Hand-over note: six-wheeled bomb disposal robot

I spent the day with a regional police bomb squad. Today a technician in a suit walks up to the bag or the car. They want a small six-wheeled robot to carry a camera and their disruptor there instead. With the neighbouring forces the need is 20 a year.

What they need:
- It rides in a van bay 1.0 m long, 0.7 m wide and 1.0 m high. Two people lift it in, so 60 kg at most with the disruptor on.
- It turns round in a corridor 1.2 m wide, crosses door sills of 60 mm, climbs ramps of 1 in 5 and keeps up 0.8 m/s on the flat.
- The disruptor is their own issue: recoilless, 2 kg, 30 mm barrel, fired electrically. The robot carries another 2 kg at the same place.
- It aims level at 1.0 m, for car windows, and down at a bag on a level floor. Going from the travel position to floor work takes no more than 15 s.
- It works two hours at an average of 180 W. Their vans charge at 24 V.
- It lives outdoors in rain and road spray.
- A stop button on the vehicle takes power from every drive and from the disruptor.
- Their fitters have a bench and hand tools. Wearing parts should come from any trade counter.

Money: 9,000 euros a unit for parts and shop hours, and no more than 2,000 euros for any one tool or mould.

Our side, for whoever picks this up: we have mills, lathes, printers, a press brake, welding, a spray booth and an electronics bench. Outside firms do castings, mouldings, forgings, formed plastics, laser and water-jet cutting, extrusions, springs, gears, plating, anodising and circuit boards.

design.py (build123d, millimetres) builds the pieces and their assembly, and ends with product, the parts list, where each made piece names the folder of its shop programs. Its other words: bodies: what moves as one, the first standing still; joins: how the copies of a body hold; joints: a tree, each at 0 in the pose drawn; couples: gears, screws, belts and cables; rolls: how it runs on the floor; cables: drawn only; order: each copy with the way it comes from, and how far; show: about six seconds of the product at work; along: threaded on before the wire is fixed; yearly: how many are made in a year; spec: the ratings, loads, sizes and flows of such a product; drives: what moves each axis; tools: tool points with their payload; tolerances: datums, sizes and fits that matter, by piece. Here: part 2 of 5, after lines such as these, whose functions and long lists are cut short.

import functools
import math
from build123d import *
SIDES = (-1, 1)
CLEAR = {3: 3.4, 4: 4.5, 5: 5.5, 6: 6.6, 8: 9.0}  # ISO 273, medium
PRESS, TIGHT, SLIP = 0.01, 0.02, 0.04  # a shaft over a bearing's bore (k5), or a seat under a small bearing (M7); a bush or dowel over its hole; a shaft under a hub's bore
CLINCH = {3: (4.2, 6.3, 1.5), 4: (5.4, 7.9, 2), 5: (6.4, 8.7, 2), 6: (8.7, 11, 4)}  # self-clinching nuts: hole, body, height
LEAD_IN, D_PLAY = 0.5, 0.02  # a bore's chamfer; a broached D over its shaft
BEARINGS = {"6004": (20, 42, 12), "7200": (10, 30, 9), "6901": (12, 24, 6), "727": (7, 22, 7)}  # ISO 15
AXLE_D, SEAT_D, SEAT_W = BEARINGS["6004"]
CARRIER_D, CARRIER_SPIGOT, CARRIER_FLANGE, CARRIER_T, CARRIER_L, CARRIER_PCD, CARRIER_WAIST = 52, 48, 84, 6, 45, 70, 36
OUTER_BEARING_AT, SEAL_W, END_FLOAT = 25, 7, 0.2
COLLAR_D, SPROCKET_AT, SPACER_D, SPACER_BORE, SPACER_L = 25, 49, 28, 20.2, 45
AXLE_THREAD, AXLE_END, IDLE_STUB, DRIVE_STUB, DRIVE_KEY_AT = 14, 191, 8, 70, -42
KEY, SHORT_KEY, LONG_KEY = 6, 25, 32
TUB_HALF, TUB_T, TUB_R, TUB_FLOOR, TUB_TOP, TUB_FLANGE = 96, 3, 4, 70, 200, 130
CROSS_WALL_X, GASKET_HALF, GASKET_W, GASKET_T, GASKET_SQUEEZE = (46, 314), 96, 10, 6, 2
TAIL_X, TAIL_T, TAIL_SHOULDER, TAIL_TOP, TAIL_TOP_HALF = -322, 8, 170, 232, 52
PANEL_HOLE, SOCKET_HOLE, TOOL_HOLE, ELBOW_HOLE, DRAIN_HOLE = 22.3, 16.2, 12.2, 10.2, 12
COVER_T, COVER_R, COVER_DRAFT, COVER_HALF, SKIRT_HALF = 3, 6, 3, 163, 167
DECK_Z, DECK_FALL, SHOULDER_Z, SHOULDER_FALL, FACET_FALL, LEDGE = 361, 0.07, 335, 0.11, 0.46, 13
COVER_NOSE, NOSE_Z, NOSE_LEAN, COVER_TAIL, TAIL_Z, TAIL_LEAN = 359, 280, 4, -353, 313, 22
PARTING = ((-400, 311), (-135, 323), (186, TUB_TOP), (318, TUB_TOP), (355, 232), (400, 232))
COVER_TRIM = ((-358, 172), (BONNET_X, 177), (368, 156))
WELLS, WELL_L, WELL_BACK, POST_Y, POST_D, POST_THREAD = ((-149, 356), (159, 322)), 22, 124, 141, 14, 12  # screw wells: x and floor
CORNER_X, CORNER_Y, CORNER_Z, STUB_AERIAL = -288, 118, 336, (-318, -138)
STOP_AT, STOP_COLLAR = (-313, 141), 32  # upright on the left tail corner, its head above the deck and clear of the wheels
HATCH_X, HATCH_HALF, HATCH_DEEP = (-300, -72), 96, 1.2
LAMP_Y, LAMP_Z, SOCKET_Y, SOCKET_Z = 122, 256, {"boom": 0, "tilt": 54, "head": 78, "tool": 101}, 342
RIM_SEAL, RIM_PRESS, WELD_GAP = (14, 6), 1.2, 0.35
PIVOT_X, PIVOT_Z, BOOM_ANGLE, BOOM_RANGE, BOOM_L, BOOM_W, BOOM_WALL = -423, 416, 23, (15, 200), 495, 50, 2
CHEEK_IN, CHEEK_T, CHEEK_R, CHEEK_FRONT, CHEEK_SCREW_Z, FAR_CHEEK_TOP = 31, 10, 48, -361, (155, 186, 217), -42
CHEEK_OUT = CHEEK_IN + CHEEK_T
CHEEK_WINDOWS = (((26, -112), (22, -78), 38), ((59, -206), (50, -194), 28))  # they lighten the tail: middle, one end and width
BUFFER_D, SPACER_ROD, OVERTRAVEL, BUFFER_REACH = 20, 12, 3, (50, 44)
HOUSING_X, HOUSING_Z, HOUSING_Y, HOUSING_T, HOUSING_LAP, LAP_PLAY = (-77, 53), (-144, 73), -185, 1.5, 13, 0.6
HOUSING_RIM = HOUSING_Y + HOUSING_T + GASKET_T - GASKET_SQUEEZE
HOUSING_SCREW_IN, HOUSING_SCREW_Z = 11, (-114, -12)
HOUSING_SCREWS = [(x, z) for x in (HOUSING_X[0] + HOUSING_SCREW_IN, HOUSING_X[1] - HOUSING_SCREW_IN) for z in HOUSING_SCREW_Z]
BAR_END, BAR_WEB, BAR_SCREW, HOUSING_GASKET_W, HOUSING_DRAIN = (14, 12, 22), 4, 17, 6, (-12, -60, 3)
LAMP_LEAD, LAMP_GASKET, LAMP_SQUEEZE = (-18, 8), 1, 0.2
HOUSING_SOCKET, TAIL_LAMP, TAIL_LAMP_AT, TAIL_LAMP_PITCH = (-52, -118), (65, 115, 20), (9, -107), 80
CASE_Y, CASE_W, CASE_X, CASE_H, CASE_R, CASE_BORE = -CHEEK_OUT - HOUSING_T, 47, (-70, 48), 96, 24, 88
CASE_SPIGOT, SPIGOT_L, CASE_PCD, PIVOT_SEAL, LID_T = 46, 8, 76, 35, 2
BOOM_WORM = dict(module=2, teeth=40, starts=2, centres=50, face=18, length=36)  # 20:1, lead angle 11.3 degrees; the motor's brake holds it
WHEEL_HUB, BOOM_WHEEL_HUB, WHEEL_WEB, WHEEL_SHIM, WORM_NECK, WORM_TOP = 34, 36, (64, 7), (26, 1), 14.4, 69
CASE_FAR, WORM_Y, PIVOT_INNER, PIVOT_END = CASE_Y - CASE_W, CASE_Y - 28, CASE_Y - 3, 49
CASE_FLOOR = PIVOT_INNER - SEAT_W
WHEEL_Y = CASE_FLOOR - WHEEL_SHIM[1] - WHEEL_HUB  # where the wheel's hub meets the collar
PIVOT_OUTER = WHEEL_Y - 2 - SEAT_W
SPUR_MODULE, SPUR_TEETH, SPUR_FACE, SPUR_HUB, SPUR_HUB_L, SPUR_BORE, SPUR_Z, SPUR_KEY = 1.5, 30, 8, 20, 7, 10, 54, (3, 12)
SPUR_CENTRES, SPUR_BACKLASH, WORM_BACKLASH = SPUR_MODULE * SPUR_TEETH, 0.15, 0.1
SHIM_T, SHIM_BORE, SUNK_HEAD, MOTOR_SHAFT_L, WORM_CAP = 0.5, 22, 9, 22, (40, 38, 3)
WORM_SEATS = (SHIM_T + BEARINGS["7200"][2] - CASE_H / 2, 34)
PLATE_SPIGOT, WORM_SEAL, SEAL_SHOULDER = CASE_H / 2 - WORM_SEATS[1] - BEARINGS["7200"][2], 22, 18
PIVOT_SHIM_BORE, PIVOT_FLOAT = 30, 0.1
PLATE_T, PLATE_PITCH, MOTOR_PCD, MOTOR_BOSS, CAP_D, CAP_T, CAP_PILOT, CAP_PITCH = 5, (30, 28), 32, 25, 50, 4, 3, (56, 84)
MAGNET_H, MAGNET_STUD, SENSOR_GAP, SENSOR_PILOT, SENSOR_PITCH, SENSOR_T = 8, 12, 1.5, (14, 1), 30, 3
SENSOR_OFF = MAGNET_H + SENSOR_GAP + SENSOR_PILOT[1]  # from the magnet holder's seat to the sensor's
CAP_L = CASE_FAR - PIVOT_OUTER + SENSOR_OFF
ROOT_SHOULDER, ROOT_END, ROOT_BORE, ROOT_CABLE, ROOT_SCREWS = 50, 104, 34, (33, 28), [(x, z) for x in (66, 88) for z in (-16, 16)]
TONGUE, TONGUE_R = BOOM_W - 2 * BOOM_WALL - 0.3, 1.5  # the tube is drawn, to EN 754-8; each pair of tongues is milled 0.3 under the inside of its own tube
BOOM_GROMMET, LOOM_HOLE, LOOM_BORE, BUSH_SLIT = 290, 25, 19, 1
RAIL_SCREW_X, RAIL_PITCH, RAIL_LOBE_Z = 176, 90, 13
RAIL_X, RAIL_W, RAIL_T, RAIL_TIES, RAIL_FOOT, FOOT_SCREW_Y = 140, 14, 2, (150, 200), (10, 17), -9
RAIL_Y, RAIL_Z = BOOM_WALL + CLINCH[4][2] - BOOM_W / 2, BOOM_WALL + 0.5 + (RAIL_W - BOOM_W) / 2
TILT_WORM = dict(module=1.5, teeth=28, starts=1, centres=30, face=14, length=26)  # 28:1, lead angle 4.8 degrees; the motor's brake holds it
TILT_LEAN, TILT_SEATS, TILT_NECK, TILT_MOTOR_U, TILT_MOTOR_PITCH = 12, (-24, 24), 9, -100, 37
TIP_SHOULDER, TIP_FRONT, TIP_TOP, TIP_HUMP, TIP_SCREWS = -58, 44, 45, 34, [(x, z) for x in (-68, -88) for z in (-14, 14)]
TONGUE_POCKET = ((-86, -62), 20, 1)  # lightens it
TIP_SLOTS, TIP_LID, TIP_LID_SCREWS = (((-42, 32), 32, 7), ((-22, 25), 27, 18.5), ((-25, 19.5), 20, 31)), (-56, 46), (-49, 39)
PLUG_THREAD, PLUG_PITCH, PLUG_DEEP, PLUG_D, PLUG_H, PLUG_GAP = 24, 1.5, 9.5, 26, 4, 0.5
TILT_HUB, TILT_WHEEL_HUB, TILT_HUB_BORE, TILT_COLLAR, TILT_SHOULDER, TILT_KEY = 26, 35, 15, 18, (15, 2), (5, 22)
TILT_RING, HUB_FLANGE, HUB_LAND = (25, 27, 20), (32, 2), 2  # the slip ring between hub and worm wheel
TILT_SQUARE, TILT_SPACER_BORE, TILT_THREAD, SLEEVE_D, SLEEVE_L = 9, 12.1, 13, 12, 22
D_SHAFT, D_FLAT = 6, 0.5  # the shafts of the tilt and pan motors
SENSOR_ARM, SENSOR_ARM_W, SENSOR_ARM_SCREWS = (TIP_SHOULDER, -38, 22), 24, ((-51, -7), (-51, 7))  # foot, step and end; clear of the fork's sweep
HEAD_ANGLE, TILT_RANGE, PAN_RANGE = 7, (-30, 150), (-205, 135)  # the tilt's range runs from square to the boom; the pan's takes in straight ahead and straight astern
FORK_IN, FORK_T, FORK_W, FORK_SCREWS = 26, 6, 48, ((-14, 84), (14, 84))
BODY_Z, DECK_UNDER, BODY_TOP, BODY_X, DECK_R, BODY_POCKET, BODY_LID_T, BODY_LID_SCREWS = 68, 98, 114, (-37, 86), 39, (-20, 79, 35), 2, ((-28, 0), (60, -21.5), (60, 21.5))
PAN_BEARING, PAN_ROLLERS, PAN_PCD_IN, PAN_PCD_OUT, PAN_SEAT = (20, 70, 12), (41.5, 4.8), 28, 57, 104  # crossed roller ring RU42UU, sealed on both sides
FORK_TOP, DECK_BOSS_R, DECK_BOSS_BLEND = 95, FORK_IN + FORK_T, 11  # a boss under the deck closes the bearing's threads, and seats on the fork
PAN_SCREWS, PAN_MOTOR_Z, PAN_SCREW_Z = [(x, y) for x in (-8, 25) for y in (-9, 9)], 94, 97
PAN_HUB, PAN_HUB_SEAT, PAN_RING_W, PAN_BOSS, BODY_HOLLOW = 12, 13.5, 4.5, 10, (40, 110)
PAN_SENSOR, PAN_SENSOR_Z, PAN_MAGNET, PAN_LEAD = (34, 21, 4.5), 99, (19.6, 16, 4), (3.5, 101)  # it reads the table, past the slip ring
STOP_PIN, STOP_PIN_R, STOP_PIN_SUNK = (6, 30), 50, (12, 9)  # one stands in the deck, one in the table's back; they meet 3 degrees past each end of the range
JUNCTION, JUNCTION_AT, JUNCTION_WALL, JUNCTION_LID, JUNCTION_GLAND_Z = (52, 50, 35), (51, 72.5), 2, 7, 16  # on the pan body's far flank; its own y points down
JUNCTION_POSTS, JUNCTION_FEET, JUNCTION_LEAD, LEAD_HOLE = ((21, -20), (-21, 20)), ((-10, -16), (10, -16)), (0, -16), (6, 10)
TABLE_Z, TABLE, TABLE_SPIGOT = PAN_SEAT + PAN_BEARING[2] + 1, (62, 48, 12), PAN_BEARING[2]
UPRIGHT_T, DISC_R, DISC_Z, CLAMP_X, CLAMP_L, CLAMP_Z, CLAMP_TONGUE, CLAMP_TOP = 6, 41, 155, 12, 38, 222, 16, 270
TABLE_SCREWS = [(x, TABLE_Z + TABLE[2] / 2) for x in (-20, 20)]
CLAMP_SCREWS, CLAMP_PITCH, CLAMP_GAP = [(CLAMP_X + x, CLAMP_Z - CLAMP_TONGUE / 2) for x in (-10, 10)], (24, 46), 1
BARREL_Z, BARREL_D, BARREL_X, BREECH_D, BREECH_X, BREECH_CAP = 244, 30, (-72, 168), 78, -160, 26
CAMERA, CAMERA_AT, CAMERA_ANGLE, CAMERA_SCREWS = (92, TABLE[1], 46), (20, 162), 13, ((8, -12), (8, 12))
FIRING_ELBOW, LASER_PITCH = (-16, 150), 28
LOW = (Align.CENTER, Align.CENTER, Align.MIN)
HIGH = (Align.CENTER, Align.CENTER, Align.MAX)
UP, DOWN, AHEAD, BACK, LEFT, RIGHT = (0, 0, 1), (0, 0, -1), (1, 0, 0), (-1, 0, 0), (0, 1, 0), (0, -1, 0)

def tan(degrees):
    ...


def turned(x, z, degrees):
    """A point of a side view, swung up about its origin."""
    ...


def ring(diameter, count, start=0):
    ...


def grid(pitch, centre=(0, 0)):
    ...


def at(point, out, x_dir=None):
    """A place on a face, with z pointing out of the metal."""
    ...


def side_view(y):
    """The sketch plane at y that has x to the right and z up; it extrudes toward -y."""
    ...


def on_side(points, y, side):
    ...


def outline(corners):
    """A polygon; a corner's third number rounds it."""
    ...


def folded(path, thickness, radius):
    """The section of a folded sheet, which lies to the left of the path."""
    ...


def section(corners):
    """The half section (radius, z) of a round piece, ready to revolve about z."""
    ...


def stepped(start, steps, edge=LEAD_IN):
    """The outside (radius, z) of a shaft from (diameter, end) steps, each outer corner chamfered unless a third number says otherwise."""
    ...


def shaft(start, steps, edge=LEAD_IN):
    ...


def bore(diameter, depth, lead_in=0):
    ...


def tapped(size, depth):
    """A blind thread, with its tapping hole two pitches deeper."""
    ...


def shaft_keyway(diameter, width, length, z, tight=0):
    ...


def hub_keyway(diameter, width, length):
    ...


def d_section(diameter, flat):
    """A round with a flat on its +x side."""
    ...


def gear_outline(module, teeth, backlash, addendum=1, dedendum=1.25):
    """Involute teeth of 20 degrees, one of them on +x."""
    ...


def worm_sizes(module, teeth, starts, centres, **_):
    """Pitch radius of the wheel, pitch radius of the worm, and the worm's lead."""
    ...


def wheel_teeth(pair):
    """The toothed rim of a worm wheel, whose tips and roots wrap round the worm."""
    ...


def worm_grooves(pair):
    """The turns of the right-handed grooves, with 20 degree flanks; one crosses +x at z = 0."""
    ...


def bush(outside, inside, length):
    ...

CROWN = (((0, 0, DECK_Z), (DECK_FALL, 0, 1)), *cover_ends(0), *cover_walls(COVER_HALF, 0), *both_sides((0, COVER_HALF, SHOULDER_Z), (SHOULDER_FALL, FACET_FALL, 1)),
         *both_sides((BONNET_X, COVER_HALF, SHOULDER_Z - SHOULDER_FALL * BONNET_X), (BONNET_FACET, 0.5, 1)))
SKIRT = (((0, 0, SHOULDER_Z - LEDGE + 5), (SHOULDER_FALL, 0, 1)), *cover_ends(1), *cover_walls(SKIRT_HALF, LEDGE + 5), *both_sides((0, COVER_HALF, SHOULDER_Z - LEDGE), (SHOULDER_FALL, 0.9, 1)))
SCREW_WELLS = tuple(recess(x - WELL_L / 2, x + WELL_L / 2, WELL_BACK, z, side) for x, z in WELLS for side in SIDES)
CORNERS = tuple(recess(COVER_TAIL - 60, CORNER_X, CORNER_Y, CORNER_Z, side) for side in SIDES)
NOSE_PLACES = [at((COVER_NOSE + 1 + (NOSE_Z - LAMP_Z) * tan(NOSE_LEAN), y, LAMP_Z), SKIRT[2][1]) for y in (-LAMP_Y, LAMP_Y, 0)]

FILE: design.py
TAIL_PLACES = {name: at((COVER_TAIL - 1 + (SOCKET_Z - TAIL_Z) * tan(TAIL_LEAN), y, SOCKET_Z), SKIRT[3][1]) for name, y in SOCKET_Y.items()}
ARM_PLACES, STOP = [TAIL_PLACES[name] for name in ("boom", "tilt", "head")], Pos(*STOP_AT, CORNER_Z)
COVER_HOLES = [([*NOSE_PLACES, STOP], PANEL_HOLE), (ARM_PLACES, SOCKET_HOLE), ([TAIL_PLACES["tool"]], TOOL_HOLE), ([Pos(*STUB_AERIAL, CORNER_Z)], ELBOW_HOLE),
               ([Pos(x, side * POST_Y, z) for x, z in WELLS for side in SIDES], CLEAR[6])]


def polyhedron(facets, grow):
    with BuildPart() as body:
        with Locations((0, 0, 300)):
            Box(900, 500, 300)
        for point, normal in facets:
            split(bisect_by=Plane(Vector(point) + Vector(normal).normalized() * grow, z_dir=normal), keep=Keep.BOTTOM)
    return body.part


def faceted(facets, recesses, inset):
    core, cuts = polyhedron(facets, -COVER_R), [polyhedron(r, COVER_R) for r in recesses]
    with BuildPart() as body:
        add(core)
        add(cuts, mode=Mode.SUBTRACT)
        offset(amount=COVER_R - inset, kind=Kind.ARC)
    return body.part


def cover_form(inset):
    """The cover's body on its stepped base: the outside at inset 0, the inside at one wall."""
    crown, skirt, wider = faceted(CROWN, SCREW_WELLS + CORNERS, inset), faceted(SKIRT, CORNERS, inset), inset * tan(15)
    with BuildPart() as form:
        add([crown, skirt])
        deck = Plane((sum(HATCH_X) / 2, 0, DECK_Z - DECK_FALL * sum(HATCH_X) / 2), x_dir=(1, 0, -DECK_FALL), z_dir=CROWN[0][1])
        with BuildSketch(deck.offset(-inset - HATCH_DEEP)):
            RectangleRounded(HATCH_X[1] - HATCH_X[0] + 2 * wider, 2 * HATCH_HALF + 2 * wider, 12 + wider)
        extrude(amount=HATCH_DEEP + 0.5, taper=-60, mode=Mode.SUBTRACT)  # sunk panel in the rear deck
        with BuildSketch(Plane.XZ):
            Polygon(*PARTING[::-1], (PARTING[0][0], 130), (PARTING[-1][0], 130), align=None)
            if inset < COVER_T:
                offset(amount=COVER_T - inset)
        extrude(amount=215, both=True)
    return form.part


def cover_trim():
    return outline([(x, -y, 10) for x, y in COVER_TRIM] + [(x, y, 10) for x, y in COVER_TRIM[::-1]])


def make_cover():
    """A hood that laps over the hull all round: it sheds rain, and its whole rim closes on the seal."""
    outside, inside = cover_form(0), cover_form(COVER_T)
    with BuildPart() as cover:
        add(outside)
        add(inside, mode=Mode.SUBTRACT)
        extrude(Pos(0, 0, TUB_TOP - 20) * cover_trim(), 220, mode=Mode.INTERSECT)
        for places, diameter in COVER_HOLES:
            with Locations(*places):
                Cylinder(diameter / 2, 3 * COVER_T, mode=Mode.SUBTRACT)
    return cover.part


# ---------------------------------------------------------------- boom drive, about the pivot

# The buffers lie just past each end of the boom's range
BUFFERS = [turned(reach, -way * (BOOM_W + BUFFER_D) / 2, end - way * OVERTRAVEL) for reach, end, way in zip(BUFFER_REACH, BOOM_RANGE, (1, -1))]
CASE_SCREWS = ring(CASE_PCD, 4, 45)
WORM_X = -BOOM_WORM["centres"]
PLATE_SCREWS = grid(PLATE_PITCH, (WORM_X, WORM_Y))


def cheek(side, top):
    """One leg of the boom's post, from the tail plate up to the corners in top."""
    foot, front = TAIL_X - PIVOT_X, CHEEK_FRONT - PIVOT_X
    with BuildPart() as plate:
        leg = [(-17, -146, 40), (38, -222, 60), (foot - 13, CHEEK_SCREW_Z[0] - 15 - PIVOT_Z, 10), (foot, CHEEK_SCREW_Z[0] - 15 - PIVOT_Z), (foot, TAIL_TOP - PIVOT_Z), (foot - 12, TAIL_TOP - PIVOT_Z, 10), (front, -152, 30),
               (front, -52, 20), (BUFFERS[0][0] + 10, -40, 10), (BUFFERS[0][0] + 10, BUFFERS[0][1] + 10, 9)]
        extrude(side_view(side * CHEEK_IN) * outline(leg + top), CHEEK_T, dir=(0, side, 0))
        with BuildSketch(Plane.XZ):
            for window in CHEEK_WINDOWS:
                SlotCenterPoint(*window)
        extrude(amount=CHEEK_OUT, both=True, mode=Mode.SUBTRACT)
        with Locations(*[at((foot, side * (CHEEK_IN + CHEEK_T / 2), z - PIVOT_Z), AHEAD) for z in CHEEK_SCREW_Z]):
            tapped(6, 14)
        with Locations(*on_side(BUFFERS, side * CHEEK_OUT, side)):
            bore(6 if side < 0 else CLEAR[6], CHEEK_T)
    return plate.part


def make_near_cheek():
    leg = cheek(-1, [(CHEEK_R, BUFFERS[0][1] + 10, 8.5), (CHEEK_R, CHEEK_R, CHEEK_R - 0.5), (-CHEEK_R, CHEEK_R, CHEEK_R - 0.5), (-CHEEK_R, -50, 40)])
    with BuildPart() as plate:
        add(leg)
        with Locations(at((0, -CHEEK_OUT, 0), RIGHT)):
            bore(CASE_SPIGOT, CHEEK_T, LEAD_IN)
        with Locations(*on_side(CASE_SCREWS, -CHEEK_IN, 1)):
            bore(CLEAR[6], CHEEK_T)
            bore(11, 6.5)
    return plate.part


def make_far_cheek():
    return cheek(1, [(BUFFERS[0][0] - 10, BUFFERS[0][1] + 10, 9), (BUFFERS[0][0] - 22, FAR_CHEEK_TOP, 16), (-CHEEK_R + 6, FAR_CHEEK_TOP, 12)])


def make_cheek_spacer():
    return bush(SPACER_ROD, CLEAR[6], 2 * CHEEK_IN)


def make_buffer():
    return bush(BUFFER_D, SPACER_ROD, 2 * CHEEK_IN)


def make_gear_case():
    """The pivot shaft goes in from the side with its wheel and bearings on; then the worm is screwed down into the teeth. Packed with grease; caps and plate go on with sealant."""
    rear, front = CASE_X
    with BuildPart() as case:
        extrude(side_view(CASE_Y) * outline([(rear, -CASE_H / 2), (front, -CASE_H / 2, CASE_R), (front, CASE_H / 2, CASE_R), (rear, CASE_H / 2)]), CASE_W, dir=RIGHT)
        with Locations(at((0, CASE_Y, 0), LEFT)):
            Cylinder((CASE_SPIGOT - SLIP) / 2, SPIGOT_L, align=LOW)
        with Locations(at((0, CASE_FAR, 0), RIGHT, AHEAD)):
            bore(CASE_BORE, CASE_FLOOR - CASE_FAR, LEAD_IN)
            with Locations(*grid(CAP_PITCH)):
                tapped(4, 9)
        with Locations(at((0, CASE_FLOOR, 0), RIGHT)):
            bore(SEAT_D, SEAT_W, LEAD_IN)
        with Locations(at((0, CASE_Y + SPIGOT_L, 0), LEFT)):
            bore(PIVOT_SEAL, CASE_W, LEAD_IN)
        for way in SIDES:  # each of the worm's bearings slides in from its own end, H7
            with Locations(at((WORM_X, WORM_Y, way * CASE_H / 2), (0, 0, way), AHEAD)):
                bore(BEARINGS["7200"][1], CASE_H, LEAD_IN)
                with Locations(*grid(PLATE_PITCH)):
                    tapped(4, 9)
        with Locations(*on_side(CASE_SCREWS, CASE_Y, 1)):
            bore(6, CASE_Y - CASE_FLOOR)
    return case.part


def make_worm_cap():
    """Closes the worm's bore from below, and takes its thrust through the shim."""
    with BuildPart() as cap:
        with BuildSketch():
            RectangleRounded(*WORM_CAP[:2], 5)
            with Locations(*grid(PLATE_PITCH)):
                Circle(CLEAR[4] / 2, mode=Mode.SUBTRACT)
        extrude(amount=WORM_CAP[2])
    return cap.part


CAP_FLOOR = CASE_FAR - PIVOT_OUTER + PIVOT_FLOAT + SHIM_T


def make_bearing_cap():
    """Closes the gear case, holds the pivot's outer bearing behind a shim, and carries the angle sensor."""
    seat = CAP_FLOOR + CAP_PILOT
    with BuildPart() as cap:
        with BuildSketch():
            RectangleRounded(CASE_H, CASE_H, CASE_R)
        extrude(amount=CAP_T)
        Cylinder(CAP_D / 2, CAP_L, align=LOW)
        Cylinder((CASE_BORE - SLIP) / 2, CAP_PILOT, align=HIGH)
        with Locations(at((0, 0, -CAP_PILOT), DOWN)):
            bore(SEAT_D, seat, LEAD_IN)
            bore(CARRIER_WAIST, seat + 1)  # clear of the inner ring
            bore(SENSOR_PILOT[0], CAP_PILOT + CAP_L)
        with Locations(*[(x, y, CAP_T) for x, y in grid(CAP_PITCH)]):
            bore(CLEAR[4], CAP_T)
        with Locations(*[(x, y, CAP_L) for x, y in ring(SENSOR_PITCH, 2)]):
            tapped(3, 6)
    return cap.part


def pivot_profile():
    return shaft(PIVOT_OUTER, [(AXLE_D + PRESS, PIVOT_OUTER + SEAT_W), (COLLAR_D, WHEEL_Y), (AXLE_D + PRESS, PIVOT_INNER), (AXLE_D - SLIP, BOOM_W / 2 - 2, 1),
                               (AXLE_THREAD - 3, BOOM_W / 2 + 2), (AXLE_THREAD, PIVOT_END, 1.5)])


def make_pivot_shaft():
    """z runs along y. The nut on its end clamps root block, sleeve, inner bearing and wheel against the collar."""
    with BuildPart() as part:
        revolve(section(pivot_profile()), Axis.Z)
        for z in (WHEEL_Y + WHEEL_HUB / 2, 0):
            extrude(shaft_keyway(AXLE_D, KEY, LONG_KEY, z), KEY, mode=Mode.SUBTRACT)
        with Locations(at((0, 0, PIVOT_OUTER), DOWN)):
            tapped(5, MAGNET_STUD + 1)
    return part.part


def make_pivot_sleeve():
    """Sets the root block off the inner bearing, and runs in the seal."""
    with BuildPart() as sleeve:
        revolve(section(shaft(0, [(COLLAR_D, -BOOM_W / 2 - PIVOT_INNER)])), Axis.Z)
        Cylinder(AXLE_D / 2, BOOM_W, align=LOW, mode=Mode.SUBTRACT)
    return sleeve.part


# Both worm sets come from a gear cutter, matched and with their ends finished: a ground worm, and a throated wheel cut with that worm's hob, so that they bear along lines.
# At rated torque the flanks carry 315 MPa in the boom and 340 MPa in the tilt; CuSn12Ni bears 520. Between tip and root they are drawn as plain helices
def worm_wheel(pair, hole, hub, start, length, web=None):
    rim = wheel_teeth(pair)
    with BuildPart() as wheel:
        add(rim)
        if web:
            with Locations(*[at((0, 0, way * pair["face"] / 2), (0, 0, way)) for way in SIDES]):
                bore(web[0], (pair["face"] - web[1]) / 2)
        with Locations((0, 0, start)):
            Cylinder(hub / 2, length, align=LOW)
        with Locations(at((0, 0, start + length), UP), at((0, 0, start), DOWN)):
            bore(hole, length, LEAD_IN)
    return wheel.part


def make_boom_wheel():
    blank = worm_wheel(BOOM_WORM, AXLE_D, BOOM_WHEEL_HUB, WHEEL_Y - WORM_Y, WHEEL_HUB, WHEEL_WEB)
    with BuildPart() as wheel:
        add(blank)
        hub_keyway(AXLE_D, KEY, WHEEL_HUB)
    return wheel.part


WORM_JOURNALS = {"7200": BEARINGS["7200"][0] + PRESS, "727": BEARINGS["727"][0] - TIGHT}  # the small rings sit in retaining compound


def worm_profile(pair, neck, bearing, seats, start, end, tail):
    """Thread, necks and journals; tail is the diameter of the driven end."""
    journal, width = WORM_JOURNALS[bearing], BEARINGS[bearing][2]
    outside, half = 2 * (worm_sizes(**pair)[1] + pair["module"]), pair["length"] / 2
    steps = [(journal, seats[0]), (neck, -half, 0.2), (outside, half, 1), (neck, seats[1], 0.2), (journal, seats[1] + width)]
    return shaft(start, [(tail - SLIP, seats[0] - width)] * (start < seats[0] - width) + steps + [(tail - SLIP, end)] * (end > seats[1] + width))


def worm(profile, pair):
    grooves = worm_grooves(pair)
    with BuildPart() as part:
        revolve(section(profile), Axis.Z)
        for groove in grooves:
            add(groove, mode=Mode.SUBTRACT)
    return part.part


SPUR_KEY_Z = SPUR_Z + (SPUR_FACE + SPUR_HUB_L) / 2
SPUR_SCREW = at((-SPUR_HUB / 2, 0, SPUR_FACE + SPUR_HUB_L / 2), BACK)


def make_boom_worm():
    thread = worm(worm_profile(BOOM_WORM, WORM_NECK, "7200", WORM_SEATS, WORM_SEATS[0] - BEARINGS["7200"][2], WORM_TOP, SPUR_BORE), BOOM_WORM)
    with BuildPart() as part:
        add(thread)
        extrude(shaft_keyway(SPUR_BORE, *SPUR_KEY, SPUR_KEY_Z), SPUR_KEY[0], mode=Mode.SUBTRACT)
    return part.part


def make_spur_gear():
    """A stock gear: the key carries the torque, and the set screw keeps it on."""
    length = SPUR_FACE + SPUR_HUB_L
    with BuildPart() as gear:
        extrude(gear_outline(SPUR_MODULE, SPUR_TEETH, SPUR_BACKLASH), SPUR_FACE, dir=UP)
        Cylinder(SPUR_HUB / 2, length, align=LOW)
        Cylinder(SPUR_BORE / 2, length, align=LOW, mode=Mode.SUBTRACT)
        hub_keyway(SPUR_BORE, SPUR_KEY[0], length)
        with Locations(SPUR_SCREW):
            bore(4, SPUR_HUB / 2)
    return gear.part


MOTOR_SCREWS = [(WORM_X + x, WORM_Y - SPUR_CENTRES + y) for x, y in ring(MOTOR_PCD, 4, 45)]


def make_motor_plate():
    """Lies on the gear case. Its spigot enters the worm's bore and holds the upper bearing down; the worm's seal is pressed in from above."""
    with BuildPart() as plate:
        with BuildSketch():
            with Locations((WORM_X, WORM_Y - SPUR_CENTRES / 2)):
                RectangleRounded(42, SPUR_CENTRES + 46, 6)
        extrude(amount=PLATE_T)
        with Locations(at((WORM_X, WORM_Y, 0), DOWN)):
            Cylinder((BEARINGS["7200"][1] - SLIP) / 2, PLATE_SPIGOT, align=LOW)
        with Locations(at((WORM_X, WORM_Y, -PLATE_SPIGOT), DOWN)):
            bore(SHIM_BORE + 1, 1)  # clear of the inner ring
        with Locations((WORM_X, WORM_Y, PLATE_T)):
            bore(WORM_SEAL, SEAL_W + 0.3, LEAD_IN)
            bore(SEAL_SHOULDER, PLATE_T + PLATE_SPIGOT)
        with Locations(at((WORM_X, WORM_Y - SPUR_CENTRES, 0), DOWN)):
            bore(MOTOR_BOSS, 2.8, 0.3)
            bore(12, PLATE_T)
        with Locations(*[(x, y, PLATE_T) for x, y in PLATE_SCREWS + MOTOR_SCREWS]):
            bore(CLEAR[4], PLATE_T, (SUNK_HEAD - CLEAR[4]) / 2)
    return plate.part


def housing_corners(front):
    """Round the housing's side view, from the roof's front end over the rear wall to the floor's."""
    return [(front, HOUSING_Z[1]), (HOUSING_X[0], HOUSING_Z[1]), (HOUSING_X[0], HOUSING_Z[0]), (front, HOUSING_Z[0])]


def make_housing():
    """The front wall and the wall that lies on the cheek. Seam welded to the rear piece, it is a tight box that slides over the drive along the pivot shaft."""
    (x0, x1), (low, high) = HOUSING_X, HOUSING_Z
    roof, *rear, floor = housing_corners(x1)
    with BuildPart() as housing:
        extrude(Pos(0, 0, low) * folded([(x1, HOUSING_RIM), (x1, -CHEEK_OUT), (x0, -CHEEK_OUT)], HOUSING_T, HOUSING_T), high - low, dir=UP)
        extrude(Plane.XZ * outline([roof, *[(*corner, 2 * HOUSING_T) for corner in rear], floor]), -HOUSING_Y, dir=RIGHT, mode=Mode.INTERSECT)
        with BuildSketch(side_view(-CHEEK_OUT)):
            Circle(CASE_SPIGOT / 2 + 0.3)
            with Locations(*CASE_SCREWS):
                Circle(CLEAR[6] / 2)
            with Locations(HOUSING_SOCKET):
                Circle(SOCKET_HOLE / 2)
        extrude(amount=HOUSING_T, mode=Mode.SUBTRACT)
        with Locations(*BAR_SCREWS[2:]):
            bore(CLEAR[4], HOUSING_T)
    return housing.part


BAR_SCREWS = [at((x, HOUSING_Y + HOUSING_T + BAR_SCREW, z), (end, 0, 0)) for x, end in zip(HOUSING_X, SIDES) for z in HOUSING_SCREW_Z]
TAIL_LAMP_SCREWS = [(TAIL_LAMP_AT[0], TAIL_LAMP_AT[1] + way * TAIL_LAMP_PITCH / 2) for way in SIDES]


def make_housing_rear():
    """The rear wall, with roof and floor."""
    front, (low, high) = HOUSING_X[1] - HOUSING_T, HOUSING_Z
    with BuildPart() as walls:
        extrude(side_view(CASE_Y) * folded(housing_corners(front), HOUSING_T, HOUSING_T), CASE_Y - HOUSING_RIM, dir=RIGHT)
        plan = [(HOUSING_X[0], HOUSING_RIM), (front, HOUSING_RIM), (front, CASE_Y, HOUSING_T + WELD_GAP), (HOUSING_X[0], CASE_Y)]  # clears the front wall's bend
        extrude(Pos(0, 0, low) * outline(plan), high - low, dir=UP, mode=Mode.INTERSECT)
        with Locations(*BAR_SCREWS[:2], *[(x, y, high) for x, y in TAIL_LAMP_SCREWS]):
            bore(CLEAR[4], HOUSING_T)
        with Locations((TAIL_LAMP_AT[0], TAIL_LAMP_AT[1] + LAMP_LEAD[0], high)):
            bore(LAMP_LEAD[1], HOUSING_T)
        with Locations((*HOUSING_DRAIN[:2], low + HOUSING_T)):
            bore(HOUSING_DRAIN[2], HOUSING_T)  # lets it breathe, and lets dew out
    return walls.part


HOUSING_SIZE, HOUSING_MIDDLE = [b - a for a, b in (HOUSING_X, HOUSING_Z)], [sum(HOUSING_X) / 2, sum(HOUSING_Z) / 2]


def make_housing_cover():
    """A shallow pan whose four rims lap over the housing; its outer face lies on z = 0, with y up."""
    halves = [size / 2 + LAP_PLAY + HOUSING_T for size in HOUSING_SIZE]
    with BuildPart() as cover:
        for plane, half, along in ((Plane.XZ, *halves), (Plane.YZ, *halves[::-1])):
            extrude(plane * folded([(half, -HOUSING_LAP), (half, 0), (-half, 0), (-half, -HOUSING_LAP)], HOUSING_T, HOUSING_T), along - 2 * HOUSING_T - WELD_GAP, both=True)
        with Locations(*[Vector(screw) - Vector(HOUSING_MIDDLE) for screw in HOUSING_SCREWS]):
            bore(CLEAR[4], HOUSING_T)
    return cover.part


def make_housing_gasket():
    """Stuck into the cover, whose rims place it; the housing's rim presses into it all round."""
    with BuildPart() as gasket:
        with BuildSketch():
            RectangleRounded(*[size + 2 * LAP_PLAY for size in HOUSING_SIZE], 1)
            RectangleRounded(*[size - 2 * HOUSING_GASKET_W for size in HOUSING_SIZE], 3, mode=Mode.SUBTRACT)
        extrude(amount=-GASKET_T)
    return gasket.part


def make_housing_bar():
    """Screwed inside a wall, at x = 0, once the drive is in. The cover seats on its ends, at z = 0, and that sets the gasket's squeeze."""
    (width, end, depth), half = BAR_END, (HOUSING_SCREW_Z[1] - HOUSING_SCREW_Z[0]) / 2
    with BuildPart() as bar:
        with BuildSketch(Plane.YZ):
            Rectangle(2 * half + end, depth, align=(Align.CENTER, Align.MAX))
            RectangleRounded(2 * half - end, 2 * (depth - BAR_WEB), 8, mode=Mode.SUBTRACT)
        extrude(amount=width)
        Box(HOUSING_GASKET_W - 1, 2 * half + end, GASKET_T + 0.5, align=(Align.MIN, Align.CENTER, Align.MAX), mode=Mode.SUBTRACT)  # clear of the gasket
        for way in SIDES:
            with Locations((HOUSING_SCREW_IN - HOUSING_T, way * half, 0), at((0, way * half, -BAR_SCREW), BACK)):
                tapped(4, 10)
    return bar.part


# ---------------------------------------------------------------- boom, along x from the pivot

def make_root_block():
    """Its tongue is bonded into the tube with epoxy, and screwed."""
    half = BOOM_W / 2
    with BuildPart() as block:
        with BuildSketch(Plane.XZ):
            Circle(half)
            Rectangle(ROOT_SHOULDER, BOOM_W, align=(Align.MIN, Align.CENTER))
        extrude(amount=half, both=True)
        with BuildSketch(Plane.YZ.offset(ROOT_SHOULDER)):
            RectangleRounded(TONGUE, TONGUE, TONGUE_R)
        extrude(amount=ROOT_END - ROOT_SHOULDER)
        with Locations(at((ROOT_END, 0, 0), AHEAD)):
            bore(ROOT_BORE, ROOT_END - ROOT_CABLE[0] + ROOT_CABLE[1] / 2 + 1)
        with Locations(at((ROOT_CABLE[0], half, 0), LEFT)):
            bore(ROOT_CABLE[1], half, 1)
        with Locations(at((0, -half, 0), RIGHT, BACK)):
            bore(AXLE_D, BOOM_W, LEAD_IN)
            hub_keyway(AXLE_D, KEY, BOOM_W)
        for side in SIDES:
            with Locations(*on_side(ROOT_SCREWS, side * TONGUE / 2, side)):
                tapped(4, 9)
    return block.part


TUBE_SCREWS = ROOT_SCREWS + [(BOOM_L + x, z) for x, z in TIP_SCREWS]
RAIL_SCREWS = [(RAIL_SCREW_X + k * RAIL_PITCH, RAIL_Z) for k in range(3)] + [(RAIL_SCREW_X, RAIL_LOBE_Z)]
RAIL_NUTS = [(x, z - RAIL_Z) for x, z in RAIL_SCREWS]


def make_boom_tube():
    with BuildPart() as tube:
        with BuildSketch(Plane.YZ.offset(ROOT_SHOULDER)):
            RectangleRounded(BOOM_W, BOOM_W, BOOM_WALL)
            Rectangle(BOOM_W - 2 * BOOM_WALL, BOOM_W - 2 * BOOM_WALL, mode=Mode.SUBTRACT)
        extrude(amount=BOOM_L + TIP_SHOULDER - ROOT_SHOULDER)
        for side in SIDES:
            with Locations(*on_side(TUBE_SCREWS, side * BOOM_W / 2, side)):
                bore(CLEAR[4], BOOM_WALL)
        with Locations(*on_side(RAIL_SCREWS, -BOOM_W / 2, -1)):
            bore(CLEAR[5], BOOM_WALL)  # wide, as the tip block places the rail
        with Locations(at((BOOM_GROMMET, BOOM_W / 2, 0), LEFT)):
            bore(LOOM_HOLE, BOOM_WALL)
    return tube.part


def make_loom_rail():
    """Its foot is screwed to the tip block. On the bench the arm's leads are tied to it and the tilt motor is plugged in; drive and loom then go into the tube, and come out, as one."""
    end, (width, length) = BOOM_L + RAIL_SEAT.position.X, RAIL_FOOT
    with BuildPart() as rail:
        with BuildSketch():
            with Locations((RAIL_X, 0)):
                RectangleRounded(end - 3.5 * RAIL_T - RAIL_X, RAIL_W, 2, align=(Align.MIN, Align.CENTER))
            SlotCenterPoint((RAIL_SCREW_X, RAIL_NUTS[-1][1] / 2 + 1), RAIL_NUTS[-1], RAIL_W)
            for places, diameter in ((RAIL_NUTS, CLINCH[4][0]), ([(x, 0) for x in RAIL_TIES], 4)):
                with Locations(*places):
                    Circle(diameter / 2, mode=Mode.SUBTRACT)
        extrude(amount=-RAIL_T)
        foot = Pos(end, 0, 0) * Rot(0, 0, TILT_LEAN)
        extrude(foot * (Plane.XZ * folded([(0, -length), (0, 0), (-4.5 * RAIL_T, 0)], RAIL_T, RAIL_T)), width / 2, both=True)
        with Locations(foot * at((0, 0, RAIL_Y - FOOT_SCREW_Y), AHEAD)):
            bore(CLEAR[3], RAIL_T)
    return rail.part


# ---------------------------------------------------------------- tilt drive, about the tilt axis

TILT_WORM_AXIS = Rot(0, -TILT_LEAN, 0) * at((0, 0, TILT_WORM["centres"]), AHEAD, DOWN)  # z along the worm, x toward the wheel
TILT_SEAT = BOOM_W / 2 - BEARINGS["6901"][2]


def tip_corner(u=None, w=None, z=None):
    """A point of the tip block's side from u and either w or the height z over the boom's axis."""
    return turned(u, w if z is None else (z - u * math.sin(math.radians(TILT_LEAN))) / math.cos(math.radians(TILT_LEAN)), TILT_LEAN)


RAIL_SEAT = Pos(tip_corner(TILT_MOTOR_U, z=RAIL_Z)[0], FOOT_SCREW_Y, RAIL_Z) * Rot(0, -90 - TILT_LEAN, 0)  # on the motor's face

def make_tip_block():
    half, seat = BOOM_W / 2, BEARINGS["727"]
    with BuildPart() as block:
        head = [(TIP_SHOULDER, -half), (*tip_corner(TIP_FRONT, z=-half), 2), tip_corner(TIP_FRONT, z=half), (TIP_SHOULDER, half)]
        hump = [(TIP_SHOULDER, half), tip_corner(TIP_FRONT, z=half), (*tip_corner(TIP_FRONT, TIP_TOP), 1), (*tip_corner(TILT_SEATS[0] - seat[2] - 4, TIP_TOP), 20)]
        for corners, width in ((head, BOOM_W), (hump, TIP_HUMP)):
            extrude(Plane.XZ * outline(corners), width / 2, both=True)
        with BuildSketch(Plane.YZ.offset(TIP_SHOULDER)):
            RectangleRounded(TONGUE, TONGUE, TONGUE_R)
        extrude(amount=TILT_MOTOR_U)
        split(bisect_by=Plane(TILT_WORM_AXIS * Pos(0, 0, TILT_MOTOR_U)), keep=Keep.TOP)  # the motor's face
        for (x0, x1), width, top in (*TIP_SLOTS, TONGUE_POCKET):  # the wheel goes in from below
            with BuildSketch(Plane.XY.offset(-half)):
                with Locations(((x0 + x1) / 2, 0)):
                    RectangleRounded(x1 - x0, width, 5.5)
            extrude(amount=half + top, mode=Mode.SUBTRACT)
        with Locations(*[at((x, 0, -half), DOWN) for x in TIP_LID_SCREWS]):
            tapped(3, 7)
        for side in SIDES:
            with Locations(at((0, side * half, 0), (0, side, 0))):
                bore(BEARINGS["6901"][1] - PRESS, half - TILT_SEAT + 0.1, 0.3)
                bore(20, half)
            with Locations(*on_side(TIP_SCREWS, side * TONGUE / 2, side)):
                tapped(4, 9)
        with Locations(*on_side(SENSOR_ARM_SCREWS, half, 1)):
            tapped(3, 7)
        with Locations(TILT_WORM_AXIS * Pos(0, 0, TILT_SEATS[1] + seat[2] + 1)):
            bore(seat[1], 1, (PLUG_THREAD - PLUG_PITCH - seat[1]) / 2)
        with Locations(TILT_WORM_AXIS * Pos(0, 0, TIP_FRONT)):  # the worm slides in with both bearings, H7, and is pushed out again by its tail
            bore(seat[1], TIP_FRONT - TILT_SEATS[0] + seat[2])
            bore(PLUG_THREAD, PLUG_DEEP)
            bore(PLUG_THREAD - PLUG_PITCH, TIP_FRONT - TILT_SEATS[1] - seat[2] - 1)
            bore(17, TIP_FRONT - TILT_SEATS[0] + seat[2] + 1)
        with Locations(TILT_WORM_AXIS * Pos(0, 0, TILT_MOTOR_U) * Rot(180, 0, 0)):
            bore(SLEEVE_D + 2, SLEEVE_L + 4, 0.3)  # the motor's pilot
            bore(D_SHAFT + 1, -TILT_MOTOR_U)
            with Locations(*ring(TILT_MOTOR_PITCH, 2, 90)):
                tapped(3, 7)
        with Locations(RAIL_SEAT):
            tapped(3, 7)
    return block.part


def make_tip_lid():
    with BuildPart() as lid:
        with BuildSketch():
            with Locations((sum(TIP_LID) / 2, 0)):
                RectangleRounded(TIP_LID[1] - TIP_LID[0], TIP_SLOTS[0][1] + 8, 4)
            with Locations(*[(x, 0) for x in TIP_LID_SCREWS]):
                Circle(CLEAR[3] / 2, mode=Mode.SUBTRACT)
        extrude(amount=-LID_T)
    return lid.part


PLUG_NOSE = TILT_SEATS[1] + BEARINGS["727"][2] - TIP_FRONT - PLUG_GAP


def make_worm_plug():
    """Screwed in until the worm has no end play, and left there with thread locker."""
    with BuildPart() as plug:
        steps = [(21.5, -PLUG_DEEP + 0.5), (PLUG_THREAD, -2, 1), (21.5, 0), (PLUG_D, PLUG_H, 1)]
        revolve(section([(0, PLUG_NOSE + 2), (8.5, PLUG_NOSE + 2), (8.5, PLUG_NOSE), *stepped(PLUG_NOSE, steps), (0, PLUG_H)]), Axis.Z)
        with Locations(*[(x, y, PLUG_H) for x, y in ring(18, 2)]):
            bore(3.4, PLUG_H - 1)  # for a pin spanner
    return plug.part


TILT_WORM_END = TILT_MOTOR_U + 2 + SLEEVE_L / 2 + 0.5


def make_tilt_worm():
    thread = worm(worm_profile(TILT_WORM, TILT_NECK, "727", TILT_SEATS, TILT_WORM_END, TILT_SEATS[1] + BEARINGS["727"][2], D_SHAFT), TILT_WORM)
    with BuildPart() as part:
        add(thread)
        with Locations((D_SHAFT - D_FLAT, 0, TILT_WORM_END)):
            Box(D_SHAFT, D_SHAFT, SLEEVE_L, mode=Mode.SUBTRACT)
    return part.part


def d_sleeve(outside, length):
    with BuildPart() as sleeve:
        revolve(section(shaft(0, [(outside, length)])), Axis.Z)
        extrude(d_section(D_SHAFT + D_PLAY, D_FLAT), length, dir=UP, mode=Mode.SUBTRACT)
    return sleeve.part


def make_coupling_sleeve():
    return d_sleeve(SLEEVE_D, SLEEVE_L)


TILT_WHEEL_L, TILT_RING_AT = TILT_HUB - HUB_FLANGE[1], HUB_LAND - TILT_HUB / 2


def make_tilt_wheel():
    """It has no key: it is centred on two lands of its hub, and the slip ring between them carries the torque."""
    blank = worm_wheel(TILT_WORM, TILT_RING[0] + SLIP, TILT_WHEEL_HUB, -TILT_HUB / 2, TILT_WHEEL_L)
    with BuildPart() as wheel:
        add(blank)
        with Locations((0, 0, TILT_WHEEL_L - TILT_HUB / 2)):
            bore(TILT_RING[1], TILT_WHEEL_L - HUB_LAND + 0.3, LEAD_IN)
    return wheel.part


def tilt_hub_profile():
    steps = [(TILT_RING[0], TILT_RING_AT + TILT_RING[2]), (TILT_RING[1] - SLIP, TILT_HUB / 2 - HUB_FLANGE[1], 0.2), (HUB_FLANGE[0], TILT_HUB / 2)]
    mouth = [(TILT_HUB_BORE / 2 + LEAD_IN, TILT_HUB / 2), (TILT_HUB_BORE / 2, TILT_HUB / 2 - LEAD_IN)]
    return stepped(-TILT_HUB / 2, steps) + mouth + [(r, -z) for r, z in mouth[::-1]]


def make_tilt_hub():
    with BuildPart() as hub:
        revolve(section(tilt_hub_profile()), Axis.Z)
        hub_keyway(TILT_HUB_BORE, TILT_KEY[0], TILT_HUB)
    return hub.part


def make_tilt_ring():
    # It slips at 24 to 32 N m: over the drive's peak of 22, and under the 37 that would dent the wheel's flanks. The sensor reads the shaft, past it. Its waves are drawn as a plain sleeve
    return bush(TILT_RING[1] + TIGHT, TILT_RING[0] - TIGHT, TILT_RING[2])


TILT_END = FORK_IN + FORK_T - 0.5


def tilt_shaft_profile():
    journal = BEARINGS["6901"][0] - PRESS
    return shaft(-TILT_END, [(journal, LEAD_IN - TILT_HUB / 2, 1.8), (TILT_HUB_BORE + PRESS, TILT_HUB / 2), (TILT_COLLAR, TILT_SEAT - TILT_SHOULDER[1]), (TILT_SHOULDER[0], TILT_SEAT), (journal, TILT_END, 1.8)])


def make_tilt_shaft():
    """The end screws draw the fork plates onto its squares, which are tight in them: there is no play."""
    journal, square = BEARINGS["6901"][0], TILT_SQUARE + SLIP
    with BuildPart() as part:
        revolve(section(tilt_shaft_profile()), Axis.Z)
        extrude(shaft_keyway(TILT_HUB_BORE, *TILT_KEY, 0), TILT_KEY[0], mode=Mode.SUBTRACT)
        ends = at((0, 0, TILT_END), UP, AHEAD), at((0, 0, -TILT_END), DOWN, AHEAD)
        with BuildSketch(*[Plane(end) for end in ends]):
            Circle(journal)
            Rectangle(square, square, mode=Mode.SUBTRACT)
        extrude(amount=BOOM_W / 2 - 0.2 - TILT_END, mode=Mode.SUBTRACT)
        with Locations(*ends):
            tapped(5, TILT_THREAD)
    return part.part


def make_tilt_spacer():
    length = TILT_SEAT - TILT_HUB / 2
    with BuildPart() as spacer:
        revolve(section(shaft(0, [(TILT_COLLAR + 1, length - TILT_SHOULDER[1]), (TILT_SHOULDER[0], length)], 0)), Axis.Z)
        Cylinder(TILT_SPACER_BORE / 2, length, align=LOW, mode=Mode.SUBTRACT)
    return spacer.part


TILT_MAGNET_Y = FORK_IN + FORK_T + 1
TILT_SENSOR_Y = TILT_MAGNET_Y + SENSOR_OFF


def make_sensor_arm():
    """Reaches over the left fork plate, and holds the tilt's angle sensor on the axis."""
    (foot, step, end), under = SENSOR_ARM, TILT_SENSOR_Y - LID_T
    with BuildPart() as arm:
        extrude(folded([(foot, BOOM_W / 2), (step, BOOM_W / 2), (step, under), (end, under)], LID_T, LID_T), SENSOR_ARM_W / 2, both=True)
        for points, y, diameter in ((SENSOR_ARM_SCREWS, BOOM_W / 2 + LID_T, CLEAR[3]), (ring(SENSOR_PITCH, 2), TILT_SENSOR_Y, CLINCH[3][0]), ([(0, 0)], TILT_SENSOR_Y, SENSOR_PILOT[0])):
            with Locations(*on_side(points, y, 1)):
                bore(diameter, LID_T)
    return arm.part


# ---------------------------------------------------------------- head, about the tilt axis

def make_fork_plate():
    """x along the head, y up it; the inner face lies on z = 0."""
    with BuildPart() as plate:
        with BuildSketch():
            Circle(FORK_W / 2)
            Rectangle(FORK_W, FORK_TOP, align=(Align.CENTER, Align.MIN))
        extrude(amount=FORK_T)
        Cylinder(TILT_COLLAR / 2, FORK_IN - BOOM_W / 2, align=HIGH)  # bears on the inner ring
        Box(TILT_SQUARE, TILT_SQUARE, 3 * FORK_T, mode=Mode.SUBTRACT)
        with Locations(*[(x, z, FORK_T) for x, z in FORK_SCREWS]):
            bore(CLEAR[5], FORK_T)
    return plate.part


ON_FLANK, STOP_PIN_AT = at((JUNCTION_AT[0], FORK_IN, JUNCTION_AT[1]), LEFT, AHEAD), turned(STOP_PIN_R, 0, sum(PAN_RANGE) / 2)


def make_pan_body():
    rear, front = BODY_X
    with BuildPart() as body:
        extrude(Pos(0, 0, BODY_Z) * outline([(rear, -FORK_IN, 10), (front, -FORK_IN, 10), (front, FORK_IN, 10), (rear, FORK_IN, 10)]), DECK_UNDER - BODY_Z, dir=UP)
        extrude(Pos(0, 0, DECK_UNDER) * outline([(-DECK_R, -DECK_R, 30), (front + 2, -DECK_R, 26), (front + 2, DECK_R, 26), (-DECK_R, DECK_R, 30)]), BODY_TOP - DECK_UNDER, dir=UP)
        with BuildSketch(Plane.XY.offset(FORK_TOP)) as boss:
            Circle(DECK_BOSS_R)
            Rectangle(FORK_W, 2 * FORK_IN)
            fillet(boss.vertices().filter_by_position(Axis.X, 1 - FORK_W / 2, FORK_W / 2 - 1), DECK_BOSS_BLEND)
        extrude(amount=DECK_UNDER - FORK_TOP)
        with BuildSketch(Plane.XY.offset(BODY_Z)):
            with Locations((sum(BODY_POCKET[:2]) / 2, 0)):
                RectangleRounded(BODY_POCKET[1] - BODY_POCKET[0], BODY_POCKET[2], 5.5)
        extrude(amount=PAN_MOTOR_Z - BODY_Z, mode=Mode.SUBTRACT)
        with BuildSketch(Plane.XY.offset(BODY_Z)):
            with Locations((BODY_HOLLOW[0], 0)):
                RectangleRounded(BODY_POCKET[1] - BODY_HOLLOW[0], BODY_POCKET[2], 5.5, align=(Align.MIN, Align.CENTER))
        extrude(amount=BODY_HOLLOW[1] - BODY_Z, mode=Mode.SUBTRACT)  # room for the motor's lead
        with Locations((0, 0, BODY_TOP)):
            bore(PAN_BEARING[1], BODY_TOP - PAN_SEAT, LEAD_IN)
            bore(47, BODY_TOP - PAN_SEAT + 0.5)  # clear of the inner ring
            bore(PAN_SENSOR[0] + 0.1, BODY_TOP - PAN_SENSOR_Z)
        with Locations(at((0, 0, PAN_MOTOR_Z), DOWN)):
            bore(PAN_BOSS, PAN_SENSOR_Z - PAN_MOTOR_Z, 0.3)  # the motor's pilot, bored in one set-up with the bearing's seat
        with Locations(*[(x, y, PAN_SEAT) for x, y in PAN_SCREWS]):
            bore(CLEAR[3], PAN_SEAT - PAN_MOTOR_Z)
            bore(6.5, PAN_SEAT - PAN_SCREW_Z)
        with Locations(at((0, DECK_R, PAN_LEAD[1]), LEFT)):
            bore(PAN_LEAD[0], DECK_R - PAN_SENSOR[1] / 2)  # the sensor's lead, which is potted in it
        with Locations((*STOP_PIN_AT, BODY_TOP)):
            bore(STOP_PIN[0] - TIGHT, STOP_PIN_SUNK[0] + 1)
        with Locations(*[(x, y, PAN_SEAT) for x, y in ring(PAN_PCD_OUT, 6)]):
            tapped(3, 6)
        with Locations(*[at((x, y, BODY_Z), DOWN) for x, y in BODY_LID_SCREWS]):
            tapped(3, 7)
        for side in SIDES:
            with Locations(*on_side(FORK_SCREWS, side * FORK_IN, side)):
                bore(5, 9)
        with Locations(*[ON_FLANK * Pos(*foot) for foot in JUNCTION_FEET]):
            bore(4, 9)
        with Locations(ON_FLANK * Pos(*JUNCTION_LEAD)):
            bore(LEAD_HOLE[1], 9)  # the pan motor's lead
    return body.part


def make_pan_lid():
    with BuildPart() as lid:
        with BuildSketch():
            with Locations((sum(BODY_X) / 2, 0)):
                RectangleRounded(BODY_X[1] - BODY_X[0], 2 * FORK_IN - 0.5, 10)
            with Locations(*BODY_LID_SCREWS):
                Circle(CLEAR[3] / 2, mode=Mode.SUBTRACT)
        extrude(amount=-BODY_LID_T)
    return lid.part


TABLE_NOSE = TABLE_Z - PAN_SENSOR_Z - 0.5
TABLE_BOLTS, PAN_RING_SUNK = ring(PAN_PCD_IN, 6, 30), (TABLE_SPIGOT - PAN_RING_W) / 2


def make_pan_table():
    """The underside lies on z = 0."""
    with BuildPart() as table:
        Box(*TABLE, align=LOW)
        Cylinder(18, 1, align=HIGH)
        Cylinder((PAN_BEARING[0] - SLIP) / 2, TABLE_SPIGOT, align=HIGH)
        Cylinder((PAN_MAGNET[1] - SLIP) / 2, TABLE_NOSE, align=HIGH)  # carries the sensor's magnet ring
        with Locations(at((0, 0, -TABLE_NOSE), DOWN)):
            bore(PAN_HUB_SEAT, TABLE_NOSE - PAN_RING_SUNK, LEAD_IN)
            bore(PAN_HUB + 0.5, TABLE_NOSE)
        with Locations(*[(x, y, TABLE[2]) for x, y in TABLE_BOLTS]):
            bore(CLEAR[3], TABLE[2] + 1)
            bore(6.5, 6)
        with Locations(at((-TABLE[0] / 2, 0, TABLE[2] / 2), BACK)):
            bore(STOP_PIN[0] - TIGHT, STOP_PIN_SUNK[1] + 1)
        for side in SIDES:
            with Locations(*on_side([(x, z - TABLE_Z) for x, z in TABLE_SCREWS], side * TABLE[1] / 2, side)):
                tapped(4, 9)
    return table.part


def make_pan_hub():
    return d_sleeve(PAN_HUB, TABLE_SPIGOT)


def make_tolerance_ring():
    # It slips at 1.3 to 1.9 N m: over the pan motor's rated 1, and under the 2 that its gears bear, so a knock on the barrel spares them. Its waves are drawn as a plain sleeve
    return bush(PAN_HUB_SEAT + TIGHT, PAN_HUB - TIGHT, PAN_RING_W)


CAMERA_HOLES = [tuple(Vector(CAMERA_AT) + Vector(turned(x, z, CAMERA_ANGLE)))[:2] for x, z in CAMERA_SCREWS]
UPRIGHT_SCREWS = TABLE_SCREWS + CLAMP_SCREWS + CAMERA_HOLES


def make_upright():
    """x along the head, y up it."""
    with BuildPart() as plate:
        with BuildSketch() as shape:
            with Locations((0, DISC_Z)):
                Circle(DISC_R)
            with Locations((CLAMP_X, DISC_Z)):
                Rectangle(CLAMP_L, CLAMP_Z - DISC_Z, align=(Align.CENTER, Align.MIN))
            with Locations((0, TABLE_Z)):
                Rectangle(TABLE[0], DISC_Z - TABLE_Z, align=(Align.CENTER, Align.MIN))
                Rectangle(3 * DISC_R, DISC_R, align=(Align.CENTER, Align.MAX), mode=Mode.SUBTRACT)
            fillet(shape.vertices().filter_by_position(Axis.Y, TABLE_Z + 1, CLAMP_Z - 1).filter_by(lambda v: abs(v.Y - DISC_Z) > 1), 8)
            with Locations(*UPRIGHT_SCREWS):
                Circle(CLEAR[4] / 2, mode=Mode.SUBTRACT)
            with Locations(FIRING_ELBOW):
                Circle(TOOL_HOLE / 2, mode=Mode.SUBTRACT)
        extrude(amount=UPRIGHT_T)
    return plate.part


CLAMP_W = TABLE[1] + 2 * UPRIGHT_T


def make_clamp_base():
    """The barrel's axis is x."""
    with BuildPart() as base:
        with BuildSketch(Plane.YZ):
            with Locations((0, -CLAMP_GAP / 2)):
                Rectangle(CLAMP_W, BARREL_Z - CLAMP_Z - CLAMP_GAP / 2, align=(Align.CENTER, Align.MAX))
            with Locations((0, CLAMP_Z - BARREL_Z)):
                Rectangle(TABLE[1], CLAMP_TONGUE, align=(Align.CENTER, Align.MAX))
            Circle(BARREL_D / 2, mode=Mode.SUBTRACT)
        extrude(amount=CLAMP_L / 2, both=True)
        with Locations(*[(x, y, -CLAMP_GAP / 2) for x, y in grid(CLAMP_PITCH)]):
            tapped(4, 10)
        for side in SIDES:
            with Locations(*on_side([(x - CLAMP_X, z - BARREL_Z) for x, z in CLAMP_SCREWS], side * TABLE[1] / 2, side)):
                tapped(4, 9)
    return base.part


CLAMP_HEAD_Z = CLAMP_TOP - BARREL_Z - 8


def make_clamp_cap():
    top = CLAMP_TOP - BARREL_Z
    with BuildPart() as cap:
        with BuildSketch(Plane.YZ):
            add(outline([(-CLAMP_W / 2, CLAMP_GAP / 2), (CLAMP_W / 2, CLAMP_GAP / 2), (CLAMP_W / 2, top, 2), (-CLAMP_W / 2, top, 2)]))
            Circle(BARREL_D / 2, mode=Mode.SUBTRACT)
        extrude(amount=CLAMP_L / 2, both=True)
        with Locations(*[(x, y, top) for x, y in grid(CLAMP_PITCH)]):
            bore(CLEAR[4], top)
            bore(8, top - CLAMP_HEAD_Z)
        with Locations(*[(x, y, top) for x, y in ring(LASER_PITCH, 2, 90)]):
            tapped(3, 7)
    return cap.part


# ---------------------------------------------------------------- bought units

def round_part(corners):
    with BuildPart() as part:
        revolve(section(corners), Axis.Z)
    return part.part


def make_seal(inside, outside):
    r, R = inside / 2, outside / 2
    return round_part([(r + 1.5, 0), (R - 0.5, 0), (R, 0.7), (R, SEAL_W), (R - 2, SEAL_W), (R - 2, 2), (r + 2.2, 2), (r + 2.5, 6.5), (r + 1.6, 6.5), (r, 5), (r + 1.4, 2), (r, 0.6)])


def d_shaft(length, flat_length):
    with BuildPart() as part:
        with Locations((0, 0, -6)):
            Cylinder(D_SHAFT / 2, length + 6, align=LOW)
        with Locations((D_SHAFT - D_FLAT, 0, length)):
            Box(D_SHAFT, D_SHAFT, 2 * flat_length, mode=Mode.SUBTRACT)
    return part.part


def make_boom_motor_shaft():
    with BuildPart() as part:
        revolve(section(shaft(-6, [(SPUR_BORE - PRESS, MOTOR_SHAFT_L)])), Axis.Z)
        extrude(shaft_keyway(SPUR_BORE, *SPUR_KEY, SPUR_KEY_Z - CASE_H / 2, PRESS), SPUR_KEY[0], mode=Mode.SUBTRACT)
    return part.part


BOOM_MOTOR_L, TILT_MOTOR_L = 148, 110


def make_boom_motor():
    with BuildPart() as motor:
        revolve(section(shaft(-BOOM_MOTOR_L, [(36, -134), (42, -117), (41.8, -50), (42, 0), (MOTOR_BOSS - SLIP, 2.5)], 0.4)), Axis.Z)  # encoder, brake, motor, gearbox, boss
        with Locations(*ring(MOTOR_PCD, 4, 45)):
            bore(4, 8)
        Cylinder(SPUR_BORE / 2 + 0.1, 12, mode=Mode.SUBTRACT)
    return motor.part
